**Product**
A tracked robot that climbs a submarine's hull in dry dock. It carries an induction tool that heats the glue under the rubber hull tiles, so that they peel off.

**Who needs it and why**
- Dockyards strip tiles by hand from scaffolding. It is slow, heavy work.
- We build to order for single yards, 6 robots a year.
- It is a premium product: reliable hold comes before price.

**Work**
- Floor, wall and overhead, on tiled and bare hull.
- Passes run along the hull, which curves across the travel to a radius of 4 m.
- At least 3.5 m/min.
- Payload 39 kg, strapped to the tool carrier.
- Heating head pressed on with 40 to 70 N in every attitude, and raised at least 20 mm for moving.
- While it works, the head rides over tile edges up to 15 mm high. It bears 100 N on its front or rear edge.

**Fits with**
- 120 V mains, 1,950 W at most for the robot.
- The yard's 15 kW induction generator on the ground: one cable and two 8 mm water hoses.
- Hanging cables and hoses that pull back with up to 500 N.
- A safety line that loads the robot with 4 kN, from ahead or from the side.

**Limits**
- 1,500 mm wide, 1,150 mm long, 750 mm high.
- 55 kg, and it must come apart for carrying.
- Outdoors, in salt and rain, with mains on wet steel.
- The stop button ends travel and heating, but must not drop the robot.

**Maker**
- A small special-machine shop.
- No money for moulds or dies; two fitters assemble everything.

**Design reasoning**

**What has to stick, and how hard**

I budget 43.7 kg for the robot. With the payload that makes 82.7 kg, or 811 N down a wall. The hanging lines can add 500 N.

Magnets lose because the rubber tiles keep them off the steel. I choose vacuum. A sliding skirt would drag with the whole hold and wear on tile edges, so the seal rolls: two foam tracks and two foam rollers enclose the chamber. It measures 244 mm between the tracks and 356 mm between the axles. At 17 kPa it holds 0.244 × 0.356 × 17,000 = 1,480 N. The bought vacuum motor of 750 W is specified for 20 kPa sealed, and sits on the deck, so no vacuum hose joins the hanging lines.

**Two climbers, not one**

Each track gets 20 N m at its axle. On a pitch radius of 45.8 mm that is 436 N, of which flexing the foam takes about 35 N (an estimate). The belts slide on polyethylene runners; at a friction of 0.2 the vacuum costs 296 N per climber.

One climber with frame, tool and payload would weigh 69 kg, or 678 N, and its two tracks leave 802 − 296 = 506 N. At rated torque it would not climb. Two leave 1,012 N against 811 N. They stand side by side with 308 mm between their skirts for the tool, 1,324 mm wide in all.

Each hangs on a hinge along the travel, 140 mm from the middle. A 4 m hull asks for asin(408/4,000) = 5.9°; the stops allow 7°. The hinge pins are in double shear between 6 mm plates, and a truss plate below takes the thrust when the climbers steer against each other.

**A track that stretches**

The foam is 50 mm thick, in two wraps on a toothed belt. Bent round a 47.5 mm radius, its face would stretch to more than double if it were glued up on a straight run. Glued up on a round drum, it stretches by about 60 % round the pulleys and shortens by 25 % on the runs. That calls for soft closed-cell EPDM sponge. Its seams lie on the bias. The wraps are wound and glued by hand, which suits 24 tracks a year.

**Drives**

A 24 V, 60 W gearmotor lies across each half of the chassis and drives one axle by chain, 13 to 36 teeth. Its gearbox gives 7.6 N m, against a rating of 15 N m. The peak of 24 N m pulls the chain with 24/0.0364 = 660 N. That is too much overhang for the gearbox, so a bracket with a ball bearing carries the shaft's far end. A spring-applied brake on the motor holds more than the chain bears, which is 1,000 N or 36 N m at the axle. Standing on a wall, with the counted mass below and the lines' pull, asks for 1,376 × 0.0458/4 = 15.8 N m.

Each 20 mm axle is keyed to one track's pulley; the other track's pulley idles on it. The roller halves turn freely, with film rings between them to let them slip. A cam behind each idler tensions the belt through holes in the pulley, with the track in place.

**The tool leans back**

The head trails, so a tile edge that meets it swings the tool up and not into the hull. Transformer and capacitor ride in a plywood box, since the coil's 1,500 A should travel a short way. A level box on the same pivot would hang about 257 mm above the hull, and need a bent leg down to it. I slope it at 33° instead, and the leads reach the stem's tip about 300 mm from the transformer.

Metal near those leads heats. Stem and head are therefore phenolic laminate, glued, with screws of glass-filled PPS. The sole is PTFE and changes with four screws.

**Lifting and floating**

Two pinions of 14 teeth, module 1, on one cross shaft climb racks on the front posts, so both sides rise together. A single lead screw at one post would tilt the carriage. Tool, carriage and payload come to about 54.7 kg: 537 N × 7 mm = 3.8 N m. The payload stands 62 mm ahead of the racks, so the sliders' ends press with 383 × 62/73 = 325 N each, and at a friction of 0.2 they add 2 × 325 × 0.2 × 7 mm = 0.9 N m. That makes 4.7 N m, against 5 N m rated and 7 N m at peak. Overhead the lift also works against the pressed head's 54 N, 530 mm ahead of the racks. The sliders' ends then press with (383 × 62 + 54 × 530)/73 = 717 N each, and it takes (537 + 54 + 2 × 717 × 0.2) × 7 mm = 6.1 N m. That misses the rating and serves for short moves only; how warm the motor gets is to be tested. The 4.7 N m leave just 6 % on a guessed friction as well, so a stronger lift motor must go in.

The lift moves at 8 mm/s, too slow for a tile edge. So the box floats on a pivot, and the payload lies on a shelf between the carriage's arms, where none of it reaches the float. Four springs of about 45 N each act 156 mm from it, and the sole's middle lies 521 mm away on the other side: 180 × 156/521 = 54 N. The pivot lies within 30 mm of the tool's centre of mass, so 12 kg shifts that by 7 N at most. The head's heel is undercut to 20 mm above the hull, and an edge that meets it swings the tool up.

**Making six a year**

Flat aluminium plates are laser-cut, then drilled and tapped where they need it. Blocks and brackets are milled, sleeves turned, plywood and laminate routed. Ducts and electrics tubs are printed in ASA. Nothing needs a mould. The rear posts carry the same rails as the front ones, though nothing runs on them.

**Wires, water and the stop**

Mains and 24 V arrive at the left climber and cross to the right one in two cables tied to the posts. Bonding wires of 4 mm² cross the hinges and run on to the tool. The stop button belongs in a box on the ground. It cuts the 24 V and the generator, and leaves the blowers running. The tool's box has a drain in each corner and two leak sensors.

**Assembly and service**

The frame comes first, then the carriage with the finished tool slides on from above, and the upper stops go in behind it. Shaft and lift motor follow. Each climber joins by two shoulder screws, a bonding wire and a link connector, so the robot comes apart into three loads.

**Check against the brief**

- Attitudes: overhead, up to 305 N hangs on each climber's hinges, where the pressed head adds 27 N, and its own 133 N at its middle. About the outer track that makes 332 × 0.435 + 133 × 0.167 = 167 N m, against 1,480 × 0.167 = 247 N m; met by calculation without the lines' pull. Their 500 N at the eye nut would put 357 N more on the left climber's hinges and make 322 N m: missed. The frame must reach to hinges at each climber's middle: 332 + 133 + 500 × 468/816 = 752 N then pulls straight against 1,480 N. The way past track and blower has to be worked out. A wall needs a friction of 876/2,960 = 0.30 on wet hull at the counted mass below, and 0.46 with the lines' pull: to be tested. That counts the whole hold on the tracks; the rollers turn freely and give no grip uphill, so their share is to be measured too. On a pass along a wall, tool and payload stand about 257 mm above the hinges, and pull at the upper climber's inner side with 537 × 257/280 = 493 N, or, once the higher frame makes that about 278 mm, at its middle with 537 × 278/816 = 183 N on the new hinges. That counts the payload at its shelf's top; each 100 mm that its centre stands higher adds 383 × 100/280 = 137 N, or 383 × 100/816 = 47 N on the new hinges: to be tested.
- Hull radius 4 m: met by the hinges on an even hull, 5.9° of 7°. Missed with one climber on 15 mm tiles and the other on steel, which tilts the frame by asin(15/280) = 3.1° more. At the new hinges one track on a tile asks for 5.9 + 2.6 + 0.5 = 9.0°, so their stops must allow that. How well the seal holds on the curve is to be tested.
- Speed: met, 70 mm/s or 4.2 m/min at rated torque.
- Payload: to be tested. Without the lines' pull the tracks have 1,012 N against 876 N at the counted mass, but only while the runners' friction stays under (1,604 − 876)/2,960 = 0.25.
- Hanging lines: the eye nut is rated 230 kg in a straight pull, but lines below a climbing robot pull it back toward its plate: to be tested. Climbing with full payload and 500 N of lines is missed: 1,376 N against 1,012 N. Ball-bearing rollers let into the chassis plate must replace the runners, all but the lips that hold the belts against the vacuum. With the robot at its full 55 kg their friction must stay under (1,604 − 1,422)/2,960 = 0.06, to be tested; until then the yard must carry the lines from above.
- Head force: met while the sole lies flat, 47 to 61 N, with payload and without. Strapped to the box, the load would sit at least 25 mm off the pivot and shift the force by 383 × 25/521 = 18 N more at the worst slope, so the shelf on the carriage's arms carries it.
- Head raised: to be tested. 47 mm of lift, less 15 mm of float and about 7 mm of squeezed foam, leaves 25 mm, but under payload, which lies 230 mm from its middle, the robot also tilts on its foam toward the head. Posts and rails must grow, and the upper stops move up, by what that takes, which is still to be worked out. Between the new hinges a 4 m hull comes 408²/8,000 = 21 mm closer to the head, so the frame must stand 21 mm higher above them.
- Tile edges: a step up is met for the trailing head, 20 mm at the heel, but not for its force: 15 mm up, the springs are 4.6 mm shorter and press the head on with 66 N, or up to 73 N at the worst slope. That misses the 70 N until the lift has followed. Off a 15 mm step the arms' slots let the head down by 15 mm; with only 5 mm it would hang clear for about a second until the lift had followed. Posts and rails are 10 mm longer for it, which keeps the lift's clearance. Down there the springs are 4.6 mm longer and press the head on with 42 N, or 35 N at the worst slope. That misses the 40 N for up to two seconds, until the lift has followed. Softer springs must go in: at 1 N/mm each, squeezed by 45 mm, they shift the force by only 4 × 4.6 × 156/521 = 5.5 N and keep it within 41 to 67 N. How well the seal holds over an edge is to be tested. The 100 N on its edges is to be tested.
- Supply: to be tested. Blowers, tracks and lift take 2 × 750 + 4 × 58 + 12 = 1,744 W; with vacuum motors of 850 W it would be 1,944 W, and nothing left for the rest. I estimate 25 W for brakes and boards, 30 W for the 24 V supply's losses and 95 W for those of the isolating transformer below. That makes 1,894 W and leaves 56 W for the cables' losses, so the battery below may charge only while the tracks stand. Whether motors of 750 W keep 17 kPa has to be tested.
- Generator, cable and hoses: met for the connections; heating and cooling are to be tested.
- Safety line: the swivel eye is rated 750 kg, or 7.4 kN; the frame is to be proof-loaded.
- Size: met, 1,324 mm wide, about 1,010 mm long, or 1,070 mm with the head swung up, and about 683 mm high with the lift at its top, or 704 mm with the higher frame, which leaves 46 mm for the longer posts.
- Mass: met, but a count of the pieces gives about 50.3 kg, over my budget. That eats into the climbing margin. The new hinges, the higher frame, the longer posts and rails, the ball-bearing rollers, the lift motor and the hoods must stay within the 4.7 kg that are left, which is still to be counted. Coming apart: met, three loads, the heaviest at most 50.3 − 2 × 13.6 = 23 kg.
- Salt, rain and mains on wet steel: to be tested. Rain gets into the blowers' motors through the slots in their cans, so each needs a hood that lets the cooling air through.
- Stop: to be tested. The blowers have a supply of their own, so they can run on, but the ground box with the button is still to be designed. A mains failure or an earth-leakage trip would drop the robot onto its safety line. So that box gets an isolating transformer, whose monitor reports a first earth fault and cuts nothing, and ahead of it a battery inverter that takes over when the mains fail. With the cables' losses, ten minutes at 1,950 W take 325 Wh, or 361 Wh from the battery if the inverter loses a tenth (an estimate), and are enough for 42 m of way down.
- No moulds or dies: met. Price: not costed.

One more trade-off: a push on the head's front edge turns it into the hull. The robot may therefore run head first only with the lift at its top.

The model that follows still lacks the new hinges, the higher frame, the longer posts and rails, the ball-bearing rollers, the softer springs, the stronger lift motor and the blowers' hoods. I won't release it without the new hinges and the ground box with its transformer and inverter, since the robot could fall.

design.py (build123d, millimetres) builds the pieces and their assembly, and ends with product, the parts list, where each made piece names the folder of its shop programs. Its other words: bodies: what moves as one, the first standing still; joins: how the copies of a body hold; joints: a tree, each at 0 in the pose drawn; stops: copies that meet at the end of a range; couples: gears, screws, belts and cables; rolls: how it runs on the floor; springs: their two ends; cables: drawn only; order: each copy with the way it comes from, and how far; show: about six seconds of the product at work; along: threaded on before the wire is fixed; yearly: how many are made in a year; spec: the ratings, loads, sizes and flows of such a product; drives: what moves each axis; tools: tool points with their payload. Part 1 of 5:

FILE: design.py
"""Twin vacuum that carries an induction tool for stripping hull tiles.

Two tracked climbers, each sucked to the hull by its own blower, are hinged to a frame.
A rack and pinion lift on the frame carries the tool, which floats on a pivot.
x runs across the robot, the head points to -y, z points away from the hull.
It works toward +y, with the safety line's anchor ahead and the head trailing.
"""

import functools
import math

from build123d import *


# ---- Standard parts
PITCH = {3: 0.5, 4: 0.7, 5: 0.8, 6: 1.0, 10: 1.5, 12: 1.75}
CLEAR = {3: 3.4, 4: 4.5, 5: 5.5, 6: 6.6, 10: 10.5, 12: 13}
CAP_HEAD = {3: 5.5, 4: 7, 5: 8.5, 6: 10}  # ISO 4762
NUT_AF = {4: 7, 5: 8, 6: 10, 10: 16, 12: 18}
SUNK = 0.1  # countersunk heads lie this far under the face
LEAD_IN = 0.4  # at the mouths of bores that something is pressed or slid into
BEARING_D, BEARING_W, BEARING_RING = 32, 7, 23.8  # 6804-2RS
BLOCK_SEAT, IDLER_SEAT = BEARING_D - 0.02, BEARING_D - 0.09  # its press fits in aluminium and in acetal
KEY_W, KEY_L, KEY_SEAT, KEY_TOP = 6, 70, 6.5, 12.8  # DIN 6885 A; floors of the keyways from the axis

# ---- Climber, from its own middle
CLIMBER_X, CLIMBER_W = 408, 508
AXLE_Y, ROLLER_R = 178, 100
AXLE_Z = ROLLER_R
SKIN_T, WRAP_T, SEAM = 2.5, 25, 0.4  # two wraps of foam, each skived to within 0.5, under a skin
SEAM_BIAS = 60  # of the seams in the tracks' foam, from square across
CORE_R = ROLLER_R - SKIN_T - 2 * WRAP_T
TRACK_X, TRACK_W = 122, 90
SKIRT_W = CLIMBER_W / 2 - TRACK_X - TRACK_W
SKIRT_WAVES, SKIRT_DROOP, SKIN_SEAM = 12, 24, -176
FILM_T, FILM_R, FILM_HOLE, FILM_GAP = 0.5, CORE_R + WRAP_T - 0.5, 80, 0.1
ROLLER_X = FILM_GAP + FILM_T
ROLLER_W = TRACK_X - 2 * ROLLER_X
TREAD_W, ROLLER_SKIN_W = ROLLER_W + 2 * FILM_T, 116
CORE_BORE, CORE_SEAT, DISC_T = 90, 91, 3
DISC_HUB, DISC_HUB_L, DISC_BORE = 32, 12, 25.25
THRUST_D, THRUST_T = 38, 1.5

# Track belt HTD 1000-8M-85 on pulleys of 36 teeth with the HTD 8M groove
BELT_PITCH, BELT_X, BELT_W, BELT_TOOTH, BELT_TOOTH_H = 8, 126, 85, 5.2, 3.35
PULLEY_TEETH, PULLEY_R, PULLEY_W, PULLEY_BAND = 36, 45.15, 63, 25
PITCH_R = PULLEY_TEETH * BELT_PITCH / (2 * math.pi)
GROOVE_R, GROOVE_DEPTH, GROOVE_FLANK, GROOVE_TIP = 2.77, 3.6, 6, 0.8
PULLEY_WAIST, PULLEY_RIM, PULLEY_HUB, IDLER_HUB, SPOKES, SPOKE_T = 41.5, 38.5, 16.5, 19.5, 6, 4
FLANGE_R, FLANGE_T, FLANGE_HOLE, FLANGE_SCREW_R = 49, 4, 30, 37
PULLEY_END = TRACK_X + TRACK_W
PULLEY_X = PULLEY_END - PULLEY_W

# Chassis
PLATE_Z, PLATE_T, PLATE_Y, WING_X, WING_Y = 63, 3, 81, 198, 130
RUNNER_Z = AXLE_Z - PULLEY_R + BELT_TOOTH_H
RUNNER_X, RUNNER_W, RUNNER_L, RUNNER_T, RUNNER_SUNK, RUNNER_LEAD = 123, 85, 290, PLATE_Z - RUNNER_Z, 0.5, 1.5
LIP_W, LIP_H, LIP_L = BELT_X - RUNNER_X - 0.3, 10, 274
FLOOR_Z = PLATE_Z + PLATE_T
SEAL_H, SEAL_RIM, SEAL_Y, SEAL_GRIP, SEAL_COUNTERBORE = 15, 11, 72, 9, 6.5
SEAL_PRESS, SEAL_WIPE = 1.2, 0.8  # into the rollers and the tracks; the vacuum draws the foam on further
WIPER_SIZE, WIPER_PRESS = (2 * TRACK_X + 3, 17, 6), 2.5  # more than the belt's take-up and the wraps' scatter together
WIPER_Y = AXLE_Y - math.sqrt((ROLLER_R - WIPER_PRESS) ** 2 - (AXLE_Z - FLOOR_Z - WIPER_SIZE[2]) ** 2) - WIPER_SIZE[1] / 2
BEAM_X, BEAM_T, BEAM_L, BEAM_H = 124, 6, 396, 2 * (AXLE_Z - FLOOR_Z)
BEAM_FACE = BEAM_X + BEAM_T
BEAM_HOLES, BEAM_HOLE_D = (-54, 0), 26
BLOCK_END, BLOCK_H, BLOCK_T, FORK_PLAY = 19, 40, 10, 0.2
BLOCK_TRAVEL = (-3, 1)  # of an idler's block: in to slide the track on, out for a long belt
BLOCK_SCREWS = [(-12, -27), (-12, 27)]
SHOE_R, SHOE_BACK, SHOE_NOTCH = PULLEY_R - BELT_TOOTH_H - 0.3, 28, 26
CAM_AT, CAM_R, CAM_THROW, CAM_AF, CAM_H = 29, 8, (BLOCK_TRAVEL[1] - BLOCK_TRAVEL[0]) / 2, 10, 8
CAM_RISE = -sum(BLOCK_TRAVEL) / 2  # on a belt of the nominal length
BEARING_X = BEAM_X + 0.5
WALL_Y, WALL_T, HORN_X, HORN_W, WALL_SCREW_Z, WALL_TAB, EARTH_TAB, TAB_PLAY = 27, 8, 115, 10, 24, 20, 12, 0.2
WALL_TOP = FLOOR_Z + BEAM_H
WALL_FOOT_X, BEAM_FOOT_Y = (-60, 60), (-72, 0, 72)
SEAL_SCREWS = [(x, y) for x in (-116.5, 116.5) for y in (-50, 50)] + [(0, -77.5), (0, 77.5)]
RUNNER_SCREWS = [(x, y) for x in (152, 190) for y in (-100, 100)] + [(137, -45), (137, 45)]
DUCT_D, DUCT_BORE, DUCT_SCREW_X, DUCT_FLANGE, DUCT_FLANGE_T, GASKET_T = 40, 34, 29, (72, 45), 8, 1
SCREEN_SIZE, SCREEN_H, SCREEN_WALL, SCREEN_FLOOR, SCREEN_BOSS, SCREEN_SCREWS = (84, 100), 12, 2, 2.4, 9, [(0, -44), (0, 44)]
SCREEN_SLOT, SCREEN_PITCH, SCREEN_ROWS = (36, 1.2), (40, 2.8), 27
BARB_X = 101
AXLE_D, AXLE_L, AXLE_EDGE, SLEEVE_D, SPACER_D, SPACER_BORE = 20, 2 * PULLEY_END - 1, 0.4, 25, 23.5, 20.25
END_WASHER_D, END_WASHER_T = 27, 3

# Track drive: gearmotor and ANSI 25H chain of 64 links, which bears 1000 N against a peak pull of 660 N
MOTOR_Y, MOTOR_TRAVEL, MOTOR_PCD, MOTOR_PILOT, MOTOR_SHAFT, MOTOR_L = 54.8, 3, 35, 22, 12, 173
CHAIN_PITCH, CHAIN_ROLLER, CHAIN_INSIDE, CHAIN_W, CHAIN_PLATE = 6.35, 3.3, 3.2, 8.9, 5.8
MOTOR_TEETH, AXLE_TEETH, SPROCKET_X, SPROCKET_T, SPROCKET_HUB_L, SPROCKET_HUB_X = 13, 36, 141, 2.8, 8, 136
KEY_X = SPROCKET_HUB_X + 0.5 + KEY_L / 2
OUTBOARD_D, OUTBOARD_W, OUTBOARD_RING = 24, 6, 15.8  # 6901-2RS, on the end of the gearbox's shaft
OUTBOARD_SEAT, OUTBOARD_BOSS, OUTBOARD_BORE, OUTBOARD_LIP = OUTBOARD_D - 0.02, 32, 21, 1.5
OUTBOARD_LEG, OUTBOARD_RISE, OUTBOARD_SCREWS, OUTBOARD_SLOT = (20, 12), 19, (-27, 27), 5
OUTBOARD_GAP, OUTBOARD_H = 2 * OUTBOARD_SCREWS[1] - OUTBOARD_LEG[1], OUTBOARD_RISE + OUTBOARD_W + OUTBOARD_LIP
MOTOR_SHAFT_L = BEAM_T + OUTBOARD_RISE + OUTBOARD_W

# Electrics, in a tub that is sealed to the deck
TUB_SIZE, TUB_R, TUB_WALL, TUB_RIM = (2 * HORN_X - HORN_W - 1, 132), 7, 2, 3
TUB_FLOOR = WALL_TOP + TUB_WALL
FOAM_T, FOAM_GAP = 3, 2  # its two gaskets, free and squeezed
LEAD_D, LEAD_WAY, TUB_LEADS = 5, 8, {"rear motor": (-75, 55), "front motor": (BARB_X, -48), "pressure": (BARB_X, 0)}
BOARD_SIZE, BOARD_R, BOARD_T, BOARD_X, BOARD_PITCH, STANDOFF_H, STANDOFF_STUD = (72, 120), 3, 1.6, 58, 56, 10, 8
BOARD_HOLES = [(x, y) for x in (-BOARD_PITCH / 2, BOARD_PITCH / 2) for y in (-WALL_Y, WALL_Y)]
BOARD_Z = TUB_FLOOR + STANDOFF_H
LUG_SHEET, LUG_L, TOOTHED_WASHER_T = 0.8, 15, 0.5
EARTH_BARREL, BOND_BARREL, BOND_D = 4.4, 5.6, 4  # of the lugs for 1.5 and 4 mm2, and the bonding wire
BOARD_PLUGS = {"supply": (-19, -53), "link": (-19, -41), "front motor": (12, -53), "rear motor": (12, 53), "lift": (-17, 53), "accessory": (-30, -13), "pressure": (24, 0)}

# Deck and blower
DECK_TOP, DECK_T, DECK_W, DECK_BACK, DECK_SHOULDER, DECK_NOSE, NOSE_W = 215, 7, 336, 98, -100, -274, 36
DECK_Z = DECK_TOP - DECK_T
NOSE_HOLES, NOSE_HOLE_D = [(0, -214), (0, -248)], 8  # for a single climber's light tool; the safety line goes to the frame
GUIDE_SCREWS, GUIDE_Y, GUIDE_SIZE, GUIDE_T = (134, 158), -81, (42, 24), 5
HATCH_SIZE, HATCH_Y = (204, 112), 2
COVER_SIZE, COVER_Y, COVER_T = (250, 164), 8, 3
COVER_TOP = DECK_TOP + COVER_T
COVER_SCREWS = [(s * x, y) for s in (-1, 1) for x, y in ((119, -45), (119, 54), (87, -66), (60, 81))]
GROMMET_AT, GROMMET_D, GROMMET_HOLE, GROMMET_PITCH_R = (-92, -36), 44, 28, 8
MAINS_D = 7  # three cores of 1 mm2
GROMMET_WAYS = {"blower": (12, MAINS_D), "mains": (84, MAINS_D), "supply": (156, MAINS_D), "link": (228, MAINS_D), "accessory": (300, LEAD_D), "lift": (None, LEAD_D)}  # angle from x, or in the middle; bore
BLOWER_Y, BLOWER_Z, LUG_R, LUG_Z, LUG_T, POST_SPACER_D = 18, 223.5, 110, 22, 6, 12
LUG_ANGLES = (270, 30, 150)
LUGS = [(LUG_R * math.cos(math.radians(a)), BLOWER_Y + LUG_R * math.sin(math.radians(a))) for a in LUG_ANGLES]
SHELL_R, VOLUTE_R, CAN_R, CAP_R, SHOULDER_Z, BLOWER_H, CAN_T = 92, 96, 62, 42, 106, 134, 0.9
SCROLL_R, SCROLL_D, SCROLL_Z, SCROLL_TILT, SCROLL_HIGH, SCROLL_WALL = 80, 26, 24, 3, 160, 2.5  # it is highest at this angle from x
HORN_ROOT, HORN_TIP, HORN_D = (-22, 77, 32), (96, 138, 38), 40
LEAD_HOLE, LEAD_HOLE_D = (25, -43), 9
BLOWER_GASKET_T, LUG_INSERT_D = 8, 7
GROMMET_SLEEVE_D, GROMMET_SLEEVE_L = 26, 9  # under the blower plate
LINK_D, LINK_L, LINK_LEAD, MAINS_PLUG, SMALL_D, SMALL_L = 36, 58, 18, (29, 46, 10), 16, 28  # round plastic connectors

# ---- Frame
HINGE_X, HINGE_Z, HINGE_SWING, HINGE_PIN, HINGE_THREAD, HINGE_BUSH_D, HINGE_BUSH_L = 140, 106, 7, 8, 11, 10, 7
BRACKET_Y, BRACKET_T, BRACKET_H, BRACKET_SCREW, BRACKET_GAP, BRACKET_TAIL = 118, 16, 24, 7, 1, 58
BRACKET_L = CLIMBER_X - BEAM_FACE - HINGE_X
CLEVIS_W, CLEVIS_DROP, CLEVIS_WAIST = BRACKET_T + 2 * BRACKET_GAP, 29, 4  # between cross plate and cheek plate
HINGE_STOP, HINGE_STOP_D = 50, 14  # from the pin
HINGE_STOPS = [(s * (HINGE_X - HINGE_STOP), t * (BRACKET_H + HINGE_STOP_D) / 2) for s in (-1, 1) for t in (-1, 1)]
ANCHOR_AT, ANCHOR_SLEEVE_D, ANCHOR_SHANK = (0, -12), 24, 50  # for the safety line
ANCHOR_BASE, ANCHOR_JOURNAL, ANCHOR_HUB, ANCHOR_RING_Z = 30, 18, (2, 13), 31
EYE_AT, EYE_SLEEVE_D = (-60, -12), 18  # for the grips of tether and umbilical
PLATE_STUDS, BRACKET_STUD = [(-97, 36), (97, 36)], 45  # for the bonding wires; on the bracket, from the pin
SHEAR_T, SHEAR_BAR, SHEAR_SCREWS = 3, 16, (-138, -24, 24, 138)
TUBE, TUBE_WALL, POST_X, POST_L = 20, 2, 114, 310
CROSS_T, SIDE_T, BOLT_PITCH = 6, 3, 25
CROSS_FACES = [y - CLEVIS_W / 2 for y in (-BRACKET_Y, BRACKET_Y)]
CLEVIS_PLATES = [y + s * (CLEVIS_W + CROSS_T) / 2 for y in (-BRACKET_Y, BRACKET_Y) for s in (-1, 1)]
FRONT_Y, REAR_Y = (y - CROSS_T - TUBE / 2 for y in CROSS_FACES)
FRONT_Z = 150
REAR_Z = FRONT_Z - BOLT_PITCH
SIDE_BOLTS = (10, 10 + BOLT_PITCH)  # from a post's foot
CROSS_BOLTS = tuple(h + BOLT_PITCH / 2 for h in SIDE_BOLTS)
STOP_BOLTS, STOP_D, STOP_H = (120, 300), 10, 9
CRUSH_D, CRUSH_HOLE = 8, 8.5  # sleeves on the rails' bolts
POST_PLUG, POST_PLUG_L, POST_PLUG_LEAD = TUBE - 2 * TUBE_WALL - 0.2, 58, 1  # in the posts' feet

# ---- Tool lift; depths count forward from the front posts' faces
RAIL_L, RAIL_W, RAIL_NECK, RAIL_STEP, RAIL_H, RAIL_FLOOR, RAIL_LEAD = 192, 17, 11, 4, 10, 5.5, 1
RAIL_MID = sum(STOP_BOLTS) / 2
CHANNEL_L, CHANNEL_R = STOP_BOLTS[1] - STOP_BOLTS[0] - STOP_D - 6, 3.2  # the stop sleeves stand on solid metal beyond its ends
RAIL_Y = FRONT_Y - TUBE / 2
MODULE, PINION_TEETH, BACKLASH, GEAR_W, PINION_HUB, HUB_D, HUB_L = 1, 14, 0.1, 8, 11, 12, 8
PINION_R = MODULE * PINION_TEETH / 2
RACK_L, RACK_H, RACK_TEETH, RACK_SCREWS = 118, 10, 37, (-45, 0, 45)
SHAFT_D, SHAFT_Z, SHAFT_ENDS, SHAFT_FLAT, FLAT_L, PIN_D, PIN_L = 6, 385, (-140.5, 150), 2.5, 8, 2.5, 10
SHAFT_DEPTH = RAIL_FLOOR + RACK_H - MODULE + PINION_R
SHAFT_Y = RAIL_Y - SHAFT_DEPTH
RACK_Z = SHAFT_Z - 2 * math.pi * MODULE
SLIDER_W, SLIDER_DEPTH, SLIDER_ENDS, SLIDER_WINDOW, SLIDER_SCREWS, SLIDE_PLAY = 25, 33, (-60, 13), 18, (-33, -17), 0.1
SLIDER_GAP, SIDE_PLAY, RACK_WAY = 0.5, 0.25, GEAR_W + 1.4  # the side play takes up the scatter of the two posts
# Ways in the slider for the rail's neck, its head and the rack: width, from, to
SLIDER_WAYS = [(RAIL_NECK + 4 * SIDE_PLAY, 0, RAIL_STEP), (RAIL_W + 2 * SIDE_PLAY, RAIL_STEP - SLIDE_PLAY, RAIL_H + SLIDE_PLAY), (RACK_WAY, 0, RAIL_FLOOR + RACK_H + 0.8)]
LIFT_RANGE = [FRONT_Z + STOP_BOLTS[0] + STOP_D / 2 - SHAFT_Z - SLIDER_ENDS[0], FRONT_Z + STOP_BOLTS[1] - STOP_D / 2 - SHAFT_Z - SLIDER_ENDS[1]]
LIFT_PER_DEGREE = math.radians(PINION_R)
ARM_X, ARM_T, BUSH_D = POST_X + SLIDER_W / 2, 5, 10
ARM_FACE = ARM_X + ARM_T
COLLAR_X, COUPLING_L, COUPLING_PIN = ARM_FACE + 0.5, 18, 4
MOUNT_T, MOUNT_RISE, MOUNT_H, MOUNT_WEB, MOUNT_SCREWS = 3, 21, 34, 24, [(43, -9), (43, 9)]
LIFT_MOTOR_PCD, LIFT_MOTOR_PILOT = 26, 15
SENSOR_AT = (FRONT_Y, 355)  # end sensor

# ---- Tool; lengths along the box and heights above its stop rod
SLOPE = 33
SIN, COS = math.sin(math.radians(SLOPE)), math.cos(math.radians(SLOPE))
BOX_W, BOX_FRONT, BOX_REAR, BOX_TOP, BOX_BOTTOM, PANEL_T, SEAM_BREAK = 198, -628, 308, 71, -34, 18, 1
BOX_H, PANEL_L, PANEL_W = BOX_TOP - BOX_BOTTOM, BOX_REAR - BOX_FRONT - 2 * PANEL_T, BOX_W - 2 * PANEL_T
BOX_MID, BOX_LEVEL = (BOX_FRONT + BOX_REAR) / 2, (BOX_TOP + BOX_BOTTOM) / 2
PANEL_SCREWS = (-540, -290, -40, 220)
END_SCREWS = [(s * (BOX_W - PANEL_T) / 2, t * 24) for s in (-1, 1) for t in (-1, 1)]
LID_REBATE, LID_GASKET, LID_POCKET = 3, (4.5, 5), (102, 840, 9)  # the gasket's width, which is squeezed by a third, and its height
DRAIN_D, DRAIN_EDGE = 6, 3.5  # in all eight corners of the box, so that one is lowest on a floor, on a wall and overhead
DRAINS = [(s * (PANEL_W / 2 - DRAIN_EDGE), t * (BOX_H / 2 - PANEL_T - DRAIN_EDGE)) for s in (-1, 1) for t in (-1, 1)]
TRANSFORMER_SIZE, TRANSFORMER_AT, CAPACITOR_SIZE, CAPACITOR_AT, UNIT_PITCH = (120, 200, 62), -360, (120, 160, 62), 160, (90, 120)
TERMINAL_D, TERMINAL_L, TERMINAL_DEPTH, UNION_AF, UNION_L, UNION_THREAD = 10, 20, 10, 12, 13, 8  # compression fittings M10 x 1 for 6 mm tube
SOCKET_D, SOCKET_FLANGE, SOCKET_PITCH, SOCKET_BACK, WATER_X, WATER_D = 26, (36, 54), 44, 30, 68, 12
WATER_THREAD, WATER_BARB, HOSE_X = PANEL_T + 11, 8, 48
EARTH_PLATE_W, EARTH_PLATE_T, EARTH_PLATE_STUDS, STUD_ROOM = 22, 2, (-38, 38), (5, 7)
ROD_STUDS, ROD_FLAT, ROD_FLAT_L, STRAP_HOLE = (-46, 46), 3, 10, (-46, 45)  # the earth's way to the stop rod and out of the box
SEALANT_GAP, BOOT_GRIP = 1, 0.3  # round the coil's leads and the bonding wire in the panels; of the boots on the leads
LEAK_SENSOR_SIZE, LEAK_SENSOR_X = (14, 40, 6), -55
STEM_W, STEM_H, STEM_TOP, STEM_TIP, STEM_NOSE, STEM_EDGE, STEM_COVER_T = 30, 28, 52, -767, 2, 3, 2
STEM_L = BOX_FRONT - STEM_TIP
STEM_SLOT, STEM_SLOT_H, STEM_SCREW_X, STEM_SCREW_DROP = 6.5, 7, 8, 11
BACKING_SIZE, BACKING_T = (56, 18), 5
ANGLE_W, ANGLE_T, ANGLE_LEGS, ANGLE_FOOT_HOLES, ANGLE_UP_HOLE = 14, 2.4, (31, 17), (12, 24), 11
HEAD_W, HEAD_L, HEAD_T, HEAD_BACK, HEAD_SCREWS, HEAD_SCREW_GRIP, HEAD_SCREW_SEAT = 134, 91, 19, 32, [(-6, 13), (6, 13)], 6, 8.5
SOLE_T, SOLE_BEVEL, SOLE_CORNER, SOLE_SUNK = 4, 3, 4, 0.6
SOLE_SCREWS = [(s * 57, y) for s in (-1, 1) for y in (-51, -5)]
HEEL_RISE, KEEL_RISE, KEEL_W = 16, 4, 34  # the heel is undercut at the stem's slope; a keel round the coil's leads runs on into the stem's underside
HEEL_Y, KEEL_Y = (HEAD_BACK - rise * COS / SIN for rise in (HEEL_RISE, KEEL_RISE))
COIL_D, COIL_WALL, COIL_R, COIL_X, COIL_LEVEL, COIL_DROP, COIL_REACH, COIL_SPAN = 6, 1, 12, 10, 15.5, 24.5, 22, 86
TRANSFORMER_BACK = TRANSFORMER_AT + TRANSFORMER_SIZE[1] / 2
COIL_END = TRANSFORMER_AT - TRANSFORMER_SIZE[1] / 2 - TERMINAL_L + TERMINAL_DEPTH
FERRITE_SIZE, COIL_ROOM = (COIL_SPAN, 30, 5), 2 * COIL_R + COIL_D + 3
TOOL_Z = HEAD_T + SOLE_T - STEM_TIP * SIN - STEM_TOP * COS  # the sole lies flat on the hull

# The tool floats on a pivot within 30 of its centre of mass, so the head's force stays within 7 N on a floor, on a wall and overhead
PIVOT_Y, PIVOT_Z, ROD_D, ROD_EDGE, ROD_BUSH_D, ROD_NECK = SHAFT_Y - 2, SHAFT_Z - 48, 10, 0.4, 16, 13
PIVOT_ON_BOX = (PIVOT_Y * COS + (PIVOT_Z - TOOL_Z) * SIN, (PIVOT_Z - TOOL_Z) * COS - PIVOT_Y * SIN)
FLOAT_RANGE = [-1.7, 8]  # the head drops 15 mm, as off a tile, and rises 68 mm, which is more than the lift goes down and the foam gives together
FLOAT_SENSOR_AT, FLOAT_MAGNET = (FRONT_Y + TUBE / 2 + 5, PIVOT_Z), (10, 2)
SPRING_X, SPRING_Y = (-60, -28, 28, 60), -20  # four springs press the head on with 55 N
SPRING_D, SPRING_WIRE, SPRING_COILS, SPRING_FREE, SPRING_L = 20, 2, 12, 81, 60
SEAT_SIZE, SEAT_DROP, SEAT_SCREW_X, SEAT_SCREW_GRIP, SPIGOT_H = (144, 26), 18, 44, 10, 5
SEAT_AT = (SPRING_Y + BOX_BOTTOM * SIN) / COS
SEAT_Z = TOOL_Z + SEAT_AT * SIN + BOX_BOTTOM * COS - SEAT_DROP
BAR_W, BAR_H, BAR_SCREW, BAR_SEAT, BAR_SEAT_D = 25, 15, 7, 3, SPRING_D + 1  # cradle under the box
BAR_TOP = SEAT_Z - SPRING_L + BAR_SEAT
BAR_STUDS = (-44, 44)  # for the bonding wires
# The payload's shelf lies between the box's lid and the pinions' way in
SHELF_Y, SHELF_W, SHELF_T, SHELF_TOP, SHELF_SCREW, SHELF_SLOT_X, SHELF_SLOT = -230, 80, 12, SHAFT_Z - 11, 28, 100, (8, 52)

UP, DOWN = (Align.CENTER, Align.CENTER, Align.MIN), (Align.CENTER, Align.CENTER, Align.MAX)
X, Y, Z = Vector(1, 0, 0), Vector(0, 1, 0), Vector(0, 0, 1)


# ---------------------------------------------------------------- features


def facing(at, way, x=None):
    """A place at a point, whose z points along way."""
    return Plane(origin=at, x_dir=x, z_dir=way).location


def polar(r, angle):
    return r * math.cos(math.radians(angle)), r * math.sin(math.radians(angle))


def bore(d, depth):
    Cylinder(d / 2, depth, align=DOWN, mode=Mode.SUBTRACT)


def tap(d, depth):
    """A blind tapped hole, drilled three pitches deeper."""
    bore(d, depth)
    bore(d - PITCH[d], depth + 3 * PITCH[d])


def countersink(d, depth, head=None):
    """A clearance hole with the 90 degree seat of an ISO 10642 or wood screw."""
    r = (head or 2.24 * d) / 2 + SUNK
    bore(CLEAR[d], depth)
    Cone(1, r, r - 1, align=DOWN, mode=Mode.SUBTRACT)


def lead_in(d):
    """The chamfer at the mouth of a bore."""
    Cone(d / 2, d / 2 + LEAD_IN, LEAD_IN, align=DOWN, mode=Mode.SUBTRACT)


def holes(points, d):
    """Round holes in the open sketch."""
    with Locations(*points):
        Circle(d / 2, mode=Mode.SUBTRACT)


def window(at, w, h, r):
    with Locations(at):
        RectangleRounded(w, h, r, mode=Mode.SUBTRACT)


def half_section(*points):
    """The (r, z) outline of a turned piece."""
    with BuildSketch(Plane.XZ) as section:
        Polygon(*points, align=None)
    return section.sketch


def turned(*points):
    with BuildPart() as piece:
        revolve(half_section(*points), Axis.Z)
    return piece.part


def ring(outer, inner, length, edge=0.0):
    """A plain sleeve on z = 0, with its edges broken by edge."""
    with BuildPart() as piece:
        with BuildSketch():
            Circle(outer / 2)
            Circle(inner / 2, mode=Mode.SUBTRACT)
        extrude(amount=length)
        if edge:
            chamfer(piece.edges().filter_by(GeomType.CIRCLE), edge)
    return piece.part


def hexagon(af, z):
    with BuildSketch(Plane.XY.offset(z)) as outline:
        RegularPolygon(af / 2, 6, major_radius=False)
    return outline.sketch


# ---------------------------------------------------------------- standard parts


@functools.cache
def make_screw(kind, d, length):
    """Origin under the head (the top face of a countersunk or set screw), shank toward -z."""
    r, cap = d / 2, CAP_HEAD.get(d, 0) / 2
    tip = [(0, -length), (r - 0.12 * d, -length), (r, 0.12 * d - length)]
    head, top, key = {
        "cap": ([(r, 0), (cap, 0), (cap, 0.9 * d), (0.9 * cap, d)], d, 0.8 * d),
        "button": ([(r, 0), (0.95 * d, 0), (0.95 * d, 0.08 * d), (0.8 * d, 0.3 * d), (0.42 * d, 0.55 * d)], 0.55 * d, 0.6 * d),
        "sunk": ([(r, -0.62 * d), (1.12 * d, 0)], 0, 0.6 * d),
        "set": ([(r, 0)], 0, 0.5 * d),
        "wood": ([(r, -r), (d, 0)], 0, 0.6 * d),
        "tapping": ([(r, 0), (0.95 * d, 0), (0.95 * d, 0.45 * d), (0.62 * d, 0.83 * d)], 0.83 * d, 0.6 * d),
        "hex": ([(r, 0)], 0, 0),
    }[kind]
    if kind in ("wood", "tapping"):
        tip = [(0, -length), (0.1 * d, -length), (r, (1.2 if kind == "wood" else 0.8) * d - length)]
    with BuildPart() as screw:
        revolve(half_section(*tip, *head, (0, top)), Axis.Z)
        if key:
            extrude(hexagon(key, top), -0.39 * d, mode=Mode.SUBTRACT)
        else:
            extrude(hexagon(NUT_AF[d], 0), 0.64 * d)
    return screw.part


@functools.cache
def make_nut(d, height, insert=0.0):
    with BuildPart() as nut:
        extrude(hexagon(NUT_AF[d], 0), height)
        if insert:
            with Locations((0, 0, height)):
                Cone(0.47 * NUT_AF[d], 0.4 * NUT_AF[d], insert, align=UP)
        Hole(d / 2)
    return nut.part


def make_shoulder_screw():
    """ISO 7379, 8 x 30 with M6; origin on the shoulder's end."""
    length = CLEVIS_W + 2 * CROSS_T
    with BuildPart() as screw:
        revolve(half_section((0, -HINGE_THREAD), (3, -HINGE_THREAD), (3, 0), (HINGE_PIN / 2 - 0.02, 0), (HINGE_PIN / 2 - 0.02, length), (6.5, length), (6.5, length + 5.5), (0, length + 5.5)), Axis.Z)
        extrude(hexagon(4, length + 5.5), -3, mode=Mode.SUBTRACT)
    return screw.part


def make_eye_nut():
    """DIN 582, M10."""
    with BuildPart() as eye:
        Cone(12.5, 11, 10, align=UP)
        with Locations((0, 0, 22.5)):
            Torus(17.5, 5, rotation=(90, 0, 0))
        with Locations((0, 0, 14)):
            bore(10, 14)
    return eye.part


def make_anchor_bolt():
    """The fixed part of the swivel eye bolt; origin under its base."""
    (low, high), base, journal = ANCHOR_HUB, ANCHOR_BASE / 2, ANCHOR_JOURNAL / 2
    with BuildPart() as bolt:
        revolve(half_section((0, -ANCHOR_SHANK), (5, -ANCHOR_SHANK), (6, 1 - ANCHOR_SHANK), (6, 0), (base, 0), (base, low), (journal, low), (journal, high), (11, high), (11, high + 7), (10, high + 8), (0, high + 8)), Axis.Z)
        extrude(hexagon(8, high + 8), -6, mode=Mode.SUBTRACT)
    return bolt.part


def make_anchor_ring():
    """Turns into the plane of the line, and so has the same rating from every side."""
    low, high = ANCHOR_HUB[0] + 0.1, ANCHOR_HUB[1] - 0.1
    with BuildPart() as eye:
        with Locations((0, 0, ANCHOR_RING_Z)):
            Torus(23, 5.5, rotation=(90, 0, 0))
        with Locations((0, 0, low)):
            Cylinder(ANCHOR_BASE / 2, high - low, align=UP)
        with Locations((0, 0, ANCHOR_RING_Z)):
            bore(23, ANCHOR_RING_Z - high)
            bore(ANCHOR_JOURNAL + 0.2, ANCHOR_RING_Z)
    return eye.part


def make_hinge_bush():
    """z = 0 is the bracket's face; the flange takes the climber's thrust."""
    r, body, flange = HINGE_PIN / 2 + 0.03, HINGE_BUSH_D / 2 + 0.03, BRACKET_GAP - 0.1
    return turned((r, -HINGE_BUSH_L), (body - 0.3, -HINGE_BUSH_L), (body, 0.5 - HINGE_BUSH_L), (body, 0), (7.5, 0), (7.5, flange), (r, flange))


def grommet(lead, hole, panel):
    """Sits in a panel whose upper face is z = 0."""
    r, neck, lip = lead / 2, hole / 2, hole / 2 + 1.2
    return turned((r, 2), (lip - 0.8, 2), (lip, 1), (lip, 0), (neck, 0), (neck, -panel), (neck + 0.7, -panel), (neck - 0.3, -panel - 2), (r, -panel - 2))


def sealant(d):
    """Fills the gap round a tube or wire of this size, right through a panel of the box."""
    return ring(d + 2 * SEALANT_GAP, d, PANEL_T)


def magnet(d, thickness):
    return turned((0, 0), (d / 2, 0), (d / 2, thickness), (0, thickness))


def make_key():
    with BuildPart() as key:
        with BuildSketch():
            SlotOverall(KEY_L, KEY_W)
        extrude(amount=KEY_W)
    return key.part


def make_standoff():
    with BuildPart() as standoff:
        extrude(hexagon(5.5, 0), STANDOFF_H)
        Cylinder(1.5, STANDOFF_STUD, align=DOWN)
        with Locations((0, 0, STANDOFF_H)):
            bore(3, 7)
    return standoff.part


def make_barb():
    with BuildPart() as barb:
        revolve(half_section((0, -PLATE_T), (2.5, -PLATE_T), (2.5, 3), (1.5, 3), (1.5, 7), (2, 7), (1.4, 11), (0, 11)), Axis.Z)
        extrude(hexagon(7, 0), 3)
        Hole(1)
    return barb.part


# ---------------------------------------------------------------- rolling seal


def wrap(radius, thickness, width, run=0):
    """A strip wrapped round a core, or round two pulleys that lie run apart, with its glued seam; a track's seam lies on the bias."""
    with BuildPart() as strip:
        with BuildSketch():
            for r, mode in ((radius + thickness, Mode.ADD), (radius, Mode.SUBTRACT)):
                SlotCenterToCenter(run, 2 * r, mode=mode) if run else Circle(r, mode=mode)
            if not run:
                Polygon((0, 0), (-2 * SEAM, -4 * radius), (2 * SEAM, -4 * radius), align=None, mode=Mode.SUBTRACT)
        extrude(amount=width)
        if run:
            with Locations((0, 0, width / 2)):
                Box(SEAM, 2 * ROLLER_R, 3 * width, rotation=(0, SEAM_BIAS, 0), align=(Align.CENTER, Align.MIN, Align.CENTER), mode=Mode.SUBTRACT)
    return strip.part


# A track is glued up with its belt on a round drum, so that every part of it is alike. Its face is then stretched by 62 % round a pulley and
# shortened by 25 % on the runs, where the skirt's surplus shows as waves. So it is of soft sponge rubber, which stretches by 250 % and springs back;
# flexing it takes about 35 N of a track's 436 N, and the vacuum presses it in by about 7 mm. A bias seam takes a quarter of the strain across its glue.
def make_track_foam_inner():
    return wrap(CORE_R, WRAP_T, TRACK_W, 2 * AXLE_Y)


def make_track_foam_outer():
    return wrap(CORE_R + WRAP_T, WRAP_T, TRACK_W, 2 * AXLE_Y)


def make_roller_foam_inner():
    return wrap(CORE_R, WRAP_T, ROLLER_W)


def make_roller_foam_outer():
    """Its bare ends are flush with the film rings, and are free to flatten on the hull."""
    return wrap(CORE_R + WRAP_T, WRAP_T, TREAD_W)


def make_roller_skin():
    return wrap(ROLLER_R - SKIN_T, SKIN_T, ROLLER_SKIN_W)


def skirt_line(out, share):
    """The skin's outline, out from its inner face, at a share of the skirt's width. The waves droop inward, and flatten toward the hull."""
    radius, arc = ROLLER_R - SKIN_T, math.pi * ROLLER_R
    half = 2 * AXLE_Y + arc

    def point(s):
        way, s = math.copysign(1, s), abs(s)
        droop = SKIRT_DROOP * math.sin(math.pi * SKIRT_WAVES * s / (2 * half)) ** 2 * (1 - 0.8 * s / half)
        slope = 1.6 * droop * share**0.6 / SKIRT_W
        r = radius - droop * share**1.6 + out * math.hypot(1, slope)
        turn = min(max(s - AXLE_Y, 0), arc) / ROLLER_R
        run = min(s, AXLE_Y, half - s)
        return Vector(way * (run + r * math.sin(turn)), r * math.cos(turn), TRACK_W + share * SKIRT_W)

    knots = [-AXLE_Y, AXLE_Y, AXLE_Y + arc, 2 * half - AXLE_Y - arc, 2 * half - AXLE_Y]
    spans = [[a + (b - a) * k / 24 for k in range(25)] for a, b in zip(knots, knots[1:])]
    return Wire([Edge.make_spline([point(s if s <= half else s - 2 * half) for s in span], parameters=list(range(25))) for span in spans])


def skirt_body(out, start=0):
    """The room that the skin encloses, out from its inner face."""
    skirt = Solid.make_loft([skirt_line(out, k / 4) for k in range(5)])
    return skirt.fuse(Solid.extrude(Face(skirt_line(out, 0)), (0, 0, start - TRACK_W)))


def make_track_skin():
    """A strip, blind-stitched to a loop and stretched over the foam."""
    with BuildPart() as skin:
        add(skirt_body(SKIN_T))
        add(skirt_body(0), mode=Mode.SUBTRACT)
        with Locations((SKIN_SEAM, ROLLER_R - SEAM, 0)):
            Box(2 * SEAM, SKIN_T, TRACK_W + SKIRT_W, align=(Align.CENTER, Align.MIN, Align.MIN), mode=Mode.SUBTRACT)
    return skin.part


def make_film_ring():
    """Lets a roller slip on its neighbour; it covers the inner wrap only."""
    return ring(2 * FILM_R, FILM_HOLE, FILM_T)


def make_roller_core():
    r, seat, w = CORE_BORE / 2, CORE_SEAT / 2, ROLLER_W
    return turned((seat, 0), (CORE_R, 0), (CORE_R, w), (seat, w), (seat, w - DISC_T), (r, w - DISC_T), (r, DISC_T), (seat, DISC_T))


def make_core_disc():
    """z = 0 is the roller's end; the hub stands out as far as the film ring."""
    r, hub, rim, top = DISC_BORE / 2, DISC_HUB / 2, CORE_SEAT / 2 - 0.05, DISC_HUB_L - FILM_T
    return turned((r + 0.4, -FILM_T), (hub, -FILM_T), (hub, 0), (rim, 0), (rim, DISC_T - 0.4), (rim - 0.4, DISC_T), (hub, DISC_T), (hub, top), (r + 0.4, top), (r, top - 0.4), (r, 0.4 - FILM_T))


def make_thrust_washer():
    return ring(THRUST_D, DISC_BORE + 0.15, THRUST_T)


def make_track_belt():
    """Nominal section; the teeth that lie round the two pulleys are left out"""
    count = int(2 * (AXLE_Y - PULLEY_R * 0.5) / BELT_PITCH)
    with BuildPart() as belt:
        with BuildSketch():
            SlotCenterToCenter(2 * AXLE_Y, 2 * CORE_R)
            SlotCenterToCenter(2 * AXLE_Y, 2 * PULLEY_R, mode=Mode.SUBTRACT)
            with GridLocations(BELT_PITCH, 2 * PULLEY_R - BELT_TOOTH_H + 1, count, 2):
                RectangleRounded(BELT_TOOTH, BELT_TOOTH_H + 1, 2)
        extrude(amount=BELT_W)
    return belt.part


def pulley(hub):
    """Two grooved bands with a plain waist between them, spokes, and the holes for the flange's screws."""
    with BuildSketch() as pockets:
        Circle(PULLEY_RIM)
        Circle(hub, mode=Mode.SUBTRACT)
        with PolarLocations(PULLEY_RIM / 2, SPOKES, 30):
            Rectangle(PULLEY_RIM + 2, SPOKE_T, mode=Mode.SUBTRACT)
        fillet(pockets.vertices(), 4.5)
    foot, run = Vector(polar(GROOVE_R, 90 + GROOVE_FLANK)), Vector(polar(GROOVE_DEPTH, GROOVE_FLANK))
    with BuildSketch() as groove:
        with BuildLine():
            ThreePointArc((foot.X, foot.Y), (-GROOVE_R, 0), (foot.X, -foot.Y))
            Polyline(*[(p.X, s * p.Y) for p, s in ((foot, -1), (foot + run, -1), (foot + run, 1), (foot, 1))])
        make_face()
    with BuildPart() as wheel:
        with BuildSketch() as rim:
            Circle(PULLEY_R)
            with PolarLocations(PULLEY_R - GROOVE_DEPTH + GROOVE_R, PULLEY_TEETH):
                add(groove.sketch, mode=Mode.SUBTRACT)
            fillet([v for v in rim.vertices() if math.isclose(math.hypot(v.X, v.Y), PULLEY_R, abs_tol=1e-4)], GROOVE_TIP)
            add(pockets.sketch, mode=Mode.SUBTRACT)
        extrude(amount=PULLEY_W)
        with Locations((0, 0, PULLEY_BAND)):
            add(ring(2 * FLANGE_R, 2 * PULLEY_WAIST, PULLEY_W - 2 * PULLEY_BAND), mode=Mode.SUBTRACT)
        with Locations((0, 0, PULLEY_W)), PolarLocations(FLANGE_SCREW_R, SPOKES, 30):
            tap(3, 9)
    return wheel.part


PULLEY_FACES = [facing((0, 0, PULLEY_W), Z), facing((0, 0, 0), -Z)]


def keyway(length):
    with Locations((0, KEY_TOP / 2, 0)):
        Box(KEY_W, KEY_TOP, length, align=UP, mode=Mode.SUBTRACT)


def make_drive_pulley():
    with BuildPart() as wheel:
        add(pulley(PULLEY_HUB))
        Hole(AXLE_D / 2)
        with Locations(*PULLEY_FACES):
            lead_in(AXLE_D)
        keyway(PULLEY_W)
    return wheel.part


def make_idler_pulley():
    with BuildPart() as wheel:
        add(pulley(IDLER_HUB))
        Hole(BEARING_D / 2 - 2)
        with Locations(*PULLEY_FACES):
            bore(IDLER_SEAT, BEARING_W)
            lead_in(IDLER_SEAT)
    return wheel.part


def make_pulley_flange():
    """Takes the belt's side thrust, with a screw at each spoke. Key and socket reach the tensioner through its six large holes and the pulley's pockets."""
    with BuildPart() as flange:
        with BuildSketch():
            Circle(FLANGE_R)
            Circle(FLANGE_HOLE / 2, mode=Mode.SUBTRACT)
            holes([polar(FLANGE_SCREW_R, 30 + 60 * k) for k in range(SPOKES)], CLEAR[3])
            holes([polar(CAM_AT, 60 * k) for k in range(SPOKES)], 18)
        extrude(amount=FLANGE_T)
    return flange.part


# ---------------------------------------------------------------- axles and track drives


def make_axle():
    with BuildPart() as axle:
        Cylinder(AXLE_D / 2, AXLE_L)
        chamfer(axle.edges().filter_by(GeomType.CIRCLE), AXLE_EDGE)
        with BuildSketch(Plane((0, KEY_SEAT, KEY_X), x_dir=Z, z_dir=Y)):
            SlotOverall(KEY_L, KEY_W)
        extrude(amount=KEY_W, mode=Mode.SUBTRACT)
        with Locations(*[facing(Z * s * AXLE_L / 2, Z * s) for s in (-1, 1)]):
            tap(6, 15)
    return axle.part


def make_axle_sleeve():
    """The rollers run on it, and its ends are the shoulders of the axle bearings."""
    r, hole, edge, length = SLEEVE_D / 2, SPACER_BORE / 2, (SLEEVE_D - SPACER_D) / 2, 2 * BEARING_X
    return turned((hole, 0), (r - edge, 0), (r, edge), (r, length - edge), (r - edge, length), (hole, length))


def make_sprocket_spacer():
    return ring(SPACER_D, SPACER_BORE, SPROCKET_HUB_X - BEARING_X - BEARING_W, 0.3)


def make_pulley_spacer():
    return ring(SPACER_D, SPACER_BORE, PULLEY_X - BEARING_X - BEARING_W, 0.3)


def make_idler_spacer():
    return ring(SPACER_D, SPACER_BORE, PULLEY_W - 2 * BEARING_W, 0.3)


def make_end_washer():
    """Its step bears on the inner ring only."""
    r = CLEAR[6] / 2
    return turned((r, 0), (SPACER_D / 2, 0), (SPACER_D / 2, 1), (END_WASHER_D / 2, 1), (END_WASHER_D / 2, END_WASHER_T - 0.4), (END_WASHER_D / 2 - 0.4, END_WASHER_T), (r, END_WASHER_T))


def make_bearing_block():
    """Lies in the side beam's fork: against its root at the chain's end, against the cam at the idler's. The flange is a shoe behind the belt's inner edge."""
    with BuildPart() as block:
        with BuildSketch(Plane.XY.offset(BEAM_T)) as shoe:
            with BuildLine():
                ThreePointArc((0, -SHOE_R), (SHOE_R, 0), (0, SHOE_R))
                Polyline((0, SHOE_R), (-SHOE_BACK, SHOE_R), (-SHOE_BACK, -SHOE_R), (0, -SHOE_R))
            make_face()
            fillet(shoe.vertices().group_by(Axis.X)[0], 5)
            window((CAM_R + CAM_RISE - CAM_AT - SHOE_NOTCH / 2, 0), SHOE_NOTCH, SHOE_NOTCH, 5.5)
            with Locations(*[(x + CAM_RISE, y) for x, y in BLOCK_SCREWS]):
                SlotCenterToCenter(2 * CAM_THROW, CLEAR[4], mode=Mode.SUBTRACT)
        extrude(amount=BLOCK_T - BEAM_T)
        with BuildSketch():
            RectangleRounded(2 * BLOCK_END, BLOCK_H, 5)
        extrude(amount=BEAM_T)
        Hole(BEARING_D / 2 - 2)
        with Locations(facing((0, 0, 0), -Z)):
            bore(BLOCK_SEAT, BEARING_X + BEARING_W - BEAM_X)
            lead_in(BLOCK_SEAT)
    return block.part


def make_tension_cam():
    """Turned by its hexagon with the track on, until the belt has 260 N in each run; then the block's screws and its own are tightened."""
    with BuildPart() as cam:
        with Locations((CAM_THROW, 0, 0)):
            Cylinder(CAM_R, BLOCK_T - BEAM_T, align=UP)
        extrude(hexagon(CAM_AF, 0), CAM_H)
        Hole(5.1 / 2)
    return cam.part


def chain_radius(teeth):
    return CHAIN_PITCH / 2 / math.sin(math.pi / teeth)


def sprocket_outline(teeth, start):
    r = chain_radius(teeth)
    with BuildSketch() as outline:
        Circle(r + 1.5)
        with PolarLocations(r, teeth, start):
            Circle(CHAIN_ROLLER / 2 + 0.05, mode=Mode.SUBTRACT)
            Polygon((-0.8, -1.5), (2, -3.1), (2, 3.1), (-0.8, 1.5), align=None, mode=Mode.SUBTRACT)
    return outline.sketch


def make_axle_sprocket():
    """z = 0 is the hub's inner face."""
    length = PULLEY_X - SPROCKET_HUB_X
    with BuildPart() as sprocket:
        extrude(Pos(0, 0, SPROCKET_X - SPROCKET_HUB_X) * sprocket_outline(AXLE_TEETH, 0), SPROCKET_T)
        Cylinder(PULLEY_HUB, length, align=UP)
        with PolarLocations(25, 6):
            Hole(6)
        Hole(AXLE_D / 2)
        keyway(length)
    return sprocket.part


def make_motor_sprocket():
    with BuildPart() as sprocket:
        extrude(sprocket_outline(MOTOR_TEETH, 180), SPROCKET_T)
        Cylinder(9.75, SPROCKET_HUB_L, align=DOWN)
        Hole(MOTOR_SHAFT / 2)
        with Locations((4, 0, 0)):
            Box(7.6, 4, 30, mode=Mode.SUBTRACT)
        with Locations(facing((0, 10, -5), Y)):
            bore(3, 6)
    return sprocket.part

def make_chain():
    """Origin on the motor's axis; the axle lies along x. The side plates are drawn as one band"""
    small, large, span = chain_radius(MOTOR_TEETH), chain_radius(AXLE_TEETH), AXLE_Y - MOTOR_Y
    leave = math.degrees(math.acos((small - large) / span))
    on_large = [Vector(span, 0) + Vector(polar(large, 360 * k / AXLE_TEETH)) for k in range(int(leave * AXLE_TEETH / 360) + 1)]
    on_small = [Vector(polar(small, 180 - 360 * k / MOTOR_TEETH)) for k in range(int((180 - leave) * MOTOR_TEETH / 360) + 1)]
    run = on_small[-1] - on_large[-1]
    links = round(run.length / CHAIN_PITCH)
    upper = on_large + [on_large[-1] + run * (k / links) for k in range(1, links)] + on_small[::-1]
    pins = upper + [Vector(p.X, -p.Y) for p in upper[-2:0:-1]]
    with BuildSketch() as plates:
        with BuildLine():
            Polyline(*pins, close=True)
        trace(line_width=CHAIN_PLATE - 1.6)
        with Locations(*pins):
            Circle(CHAIN_PLATE / 2)
    with BuildPart() as chain:
        for s in (-1, 1):
            extrude(Pos(0, 0, s * CHAIN_INSIDE / 2) * plates.sketch, (CHAIN_W - CHAIN_INSIDE) / 2, dir=Z * s)
        with Locations(*pins):
            Cylinder(CHAIN_ROLLER / 2, CHAIN_INSIDE)
    return chain.part


def make_track_motor():
    """Gearbox, motor, brake and encoder behind the mounting face."""
    with BuildPart() as case:
        revolve(half_section((6.05, 2), (MOTOR_PILOT / 2, 2), (MOTOR_PILOT / 2, 0), (21, 0), (21, -68), (19, -70), (15, -70), (15, -138), (16, -138), (16, 2 - MOTOR_L), (14, -MOTOR_L), (0, -MOTOR_L), (0, -20.1), (9.1, -20.1), (9.1, -13.9), (6.05, -13.9)), Axis.Z)
        with PolarLocations(MOTOR_PCD / 2, 4, 45):
            bore(4, 9)
    return case.part


def make_track_motor_shaft():
    """The outboard bearing slides onto its end, and is held by retaining compound."""
    r = (MOTOR_SHAFT - 0.03) / 2
    with BuildPart() as shaft:
        revolve(half_section((0, -20), (9, -20), (9, -14), (r, -14), (r, MOTOR_SHAFT_L - 0.5), (5.5, MOTOR_SHAFT_L), (0, MOTOR_SHAFT_L)), Axis.Z)
        with Locations((5.5, 0, 14)):
            Box(4, 4, 12)
    return shaft.part


def make_outboard_bracket():
    """Straddles the motor's sprocket, so that the gearbox keeps under 300 N of the chain's 660 N. z = 0 is the side beam's face.
    Once the chain is tensioned, the shaft sets the bracket, and the screws are tightened in their slots."""
    with BuildPart() as bracket:
        with BuildSketch() as plan:
            Rectangle(OUTBOARD_LEG[0], 2 * OUTBOARD_SCREWS[1] + OUTBOARD_LEG[1])
            Circle(OUTBOARD_BOSS / 2)
            fillet(plan.vertices(), 5.5)
            with Locations(*[(0, y) for y in OUTBOARD_SCREWS]):
                SlotCenterToCenter(MOTOR_TRAVEL, OUTBOARD_SLOT, mode=Mode.SUBTRACT)
            Circle(OUTBOARD_BORE / 2, mode=Mode.SUBTRACT)
        extrude(amount=OUTBOARD_H)
        Box(OUTBOARD_BOSS + 2, OUTBOARD_GAP, OUTBOARD_RISE, align=UP, mode=Mode.SUBTRACT)
        with Locations(facing((0, 0, OUTBOARD_RISE), -Z)):
            bore(OUTBOARD_SEAT, OUTBOARD_W)
            lead_in(OUTBOARD_SEAT)
    return bracket.part


# ---------------------------------------------------------------- chassis


def make_sealing_plate():
    """The bar of the H roofs the chamber; its legs carry the runners."""
    legs = [(s * (BEAM_X - 1 + WING_X) / 2, 0) for s in (-1, 1)]
    with BuildPart() as plate:
        with BuildSketch() as outline:
            Rectangle(2 * BEAM_X, 2 * PLATE_Y)
            with Locations(*legs):
                Rectangle(WING_X - BEAM_X + 1, 2 * WING_Y)
            fillet(outline.vertices(), 2)
            holes([(0, 0)], DUCT_BORE)
            holes([(s * 168, y) for s in (-1, 1) for y in (-69, -23, 23, 69)], 38)
            holes([(s * DUCT_SCREW_X, 0) for s in (-1, 1)] + [(x, s * WALL_Y) for s in (-1, 1) for x in WALL_FOOT_X], CLEAR[4])
            holes(SEAL_SCREWS + SCREEN_SCREWS + [(s * x, y) for s in (-1, 1) for x, y in RUNNER_SCREWS], 3)
            holes([(BARB_X, 0)], 5)
        extrude(amount=PLATE_T)
        with Locations(*[facing((s * (BEAM_X + BEAM_T / 2), y, 0), -Z) for s in (-1, 1) for y in BEAM_FOOT_Y]):
            countersink(3, PLATE_T)
    return plate.part


def make_seal_frame():
    """Hangs under z = 0. Its sides wipe the tracks, and its hollow ends the rollers."""
    with BuildPart() as frame:
        with BuildSketch():
            Rectangle(2 * (TRACK_X + SEAL_WIPE), 2 * ROLLER_R)
            RectangleRounded(2 * (TRACK_X - SEAL_RIM), 2 * SEAL_Y, 10, mode=Mode.SUBTRACT)
        extrude(amount=-SEAL_H)
        with BuildSketch(Plane.YZ):
            with Locations(*[(s * AXLE_Y, AXLE_Z - PLATE_Z) for s in (-1, 1)]):
                Circle(ROLLER_R - SEAL_PRESS)
        extrude(amount=BEAM_X, both=True, mode=Mode.SUBTRACT)
        with Locations(*[facing((x, y, -SEAL_H), -Z) for x, y in SEAL_SCREWS]):
            bore(CLEAR[3], SEAL_H)
            bore(SEAL_COUNTERBORE, SEAL_H - SEAL_GRIP)
    return frame.part


def make_inlet_screen():
    """Hangs under z = 0, over the duct's mouth. Its slots keep chips from the impeller, and have 2.5 times the duct's area."""
    with BuildPart() as screen:
        with BuildSketch():
            RectangleRounded(*SCREEN_SIZE, 8)
        extrude(amount=-SCREEN_H)
        with BuildSketch() as room:
            RectangleRounded(*[size - 2 * SCREEN_WALL for size in SCREEN_SIZE], 8 - SCREEN_WALL)
            holes(SCREEN_SCREWS, SCREEN_BOSS)
            fillet([v for v in room.vertices() if abs(v.X) < SCREEN_BOSS and abs(v.Y) > SCREEN_SCREWS[1][1]], 1.5)
        extrude(amount=SCREEN_FLOOR - SCREEN_H, mode=Mode.SUBTRACT)
        with BuildSketch():
            with GridLocations(*SCREEN_PITCH, 2, SCREEN_ROWS):
                Rectangle(*SCREEN_SLOT)
            with Locations(*SCREEN_SCREWS):
                Circle(CLEAR[3] / 2)
        extrude(amount=-SCREEN_H, mode=Mode.SUBTRACT)
    return screen.part


def make_roller_wiper():
    """Polyester felt, glued over the sealing plate's edge. It follows the rollers when the belts are tensioned."""
    with BuildPart() as wiper:
        Box(*WIPER_SIZE, align=UP)
    return wiper.part


def make_belt_runner():
    """z = 0 is the face on the sealing plate, x = 0 the inner edge. The belt slides on the other face, and the lip holds it against the vacuum."""
    half = [(0, LIP_L / 2), (LIP_W - RUNNER_LEAD, LIP_L / 2), (LIP_W, LIP_L / 2 - 10)]
    with BuildPart() as runner:
        Box(RUNNER_W, RUNNER_L, RUNNER_T, align=(Align.MIN, Align.CENTER, Align.MIN))
        chamfer(runner.edges().filter_by(Axis.X).group_by(Axis.Z)[-1], RUNNER_LEAD)
        with BuildSketch():
            Polygon(*[(x, -y) for x, y in half], *half[::-1], align=None)
        extrude(amount=LIP_H)
        with Locations(*[(x - RUNNER_X, y, RUNNER_T) for x, y in RUNNER_SCREWS]):
            countersink(3, RUNNER_T, 2.24 * 3 + 2 * (RUNNER_SUNK - SUNK))
    return runner.part


def make_side_beam():
    """x runs along the travel, y up from the axles, z outward."""
    with BuildPart() as beam:
        with BuildSketch():
            RectangleRounded(BEAM_L, BEAM_H, 6)
            for s, back in ((-1, BLOCK_TRAVEL[0]), (1, 0)):
                window((s * (AXLE_Y - BLOCK_END + back + 50), 0), 100, BLOCK_H + FORK_PLAY, 4)
                window((s * WALL_Y, 0), WALL_T + TAB_PLAY, WALL_TAB + TAB_PLAY, 0.3)
            holes([(x, 0) for x in BEAM_HOLES], BEAM_HOLE_D)
            with Locations((MOTOR_Y, 0)):
                SlotCenterToCenter(MOTOR_TRAVEL, MOTOR_PILOT + 0.3, mode=Mode.SUBTRACT)
                with PolarLocations(MOTOR_PCD / 2, 4, 45, rotate=False):
                    SlotCenterToCenter(MOTOR_TRAVEL, CLEAR[4], mode=Mode.SUBTRACT)
            holes([(s * WALL_Y, t * WALL_SCREW_Z) for s in (-1, 1) for t in (-1, 1)], CLEAR[4])
            holes([(s * (AXLE_Y + x), y) for s in (-1, 1) for x, y in BLOCK_SCREWS] + [(MOTOR_Y, y) for y in OUTBOARD_SCREWS], 4)
            holes([(CAM_AT - AXLE_Y, 0)], 5)
        extrude(amount=BEAM_T)
        with Locations(*[facing((s * BRACKET_Y, HINGE_Z - AXLE_Z + t * BRACKET_SCREW, 0), -Z) for s in (-1, 1) for t in (-1, 1)]):
            countersink(6, BEAM_T)
        with Locations(*[facing((x, -BEAM_H / 2, BEAM_T / 2), -Y) for x in BEAM_FOOT_Y]):
            tap(3, 9)
    return beam.part


def make_cross_wall():
    """x across, y up from the sealing plate. Its end tabs locate the side beams, its horns carry the deck, and the small tab reaches into the tub for the earth stud."""
    high, inside, outside = DECK_Z - FLOOR_Z, HORN_X - HORN_W / 2, HORN_X + HORN_W / 2
    half = [(BEAM_X, 0), (BEAM_X, BEAM_H), (outside, BEAM_H), (outside, high), (inside, high), (inside, BEAM_H)]
    mid = WALL_T / 2
    with BuildPart() as wall:
        with BuildSketch():
            Polygon(*half, *[(-x, y) for x, y in half[::-1]], align=None)
            with BuildSketch() as tabs:
                with Locations((0, BEAM_H / 2)):
                    Rectangle(2 * BEAM_FACE - 1, WALL_TAB)
                chamfer(tabs.vertices(), 1)
            with Locations((-BOARD_X, BEAM_H)):
                Rectangle(EARTH_TAB, 2 * TUB_WALL)
            for x in (-72, 0, 72):
                window((x, BEAM_H / 2), 64, 40, 9)
        extrude(amount=WALL_T)
        with Locations(*[facing((s * BEAM_X, BEAM_H / 2 + t * WALL_SCREW_Z, mid), X * s) for s in (-1, 1) for t in (-1, 1)]):
            tap(4, 12)
        with Locations(*[facing((x, 0, mid), -Y) for x in WALL_FOOT_X]):
            tap(4, 9)
        with Locations(*[facing((s * HORN_X, high, mid), Y) for s in (-1, 1)]):
            tap(5, 15)
        with Locations(*[facing((s * (BOARD_X + t * BOARD_PITCH / 2), BEAM_H, mid), Y) for s in (-1, 1) for t in (-1, 1)]):
            tap(3, 8)
        with Locations(facing((-BOARD_X, BEAM_H + TUB_WALL, mid), Y)):
            tap(4, 9)
    return wall.part
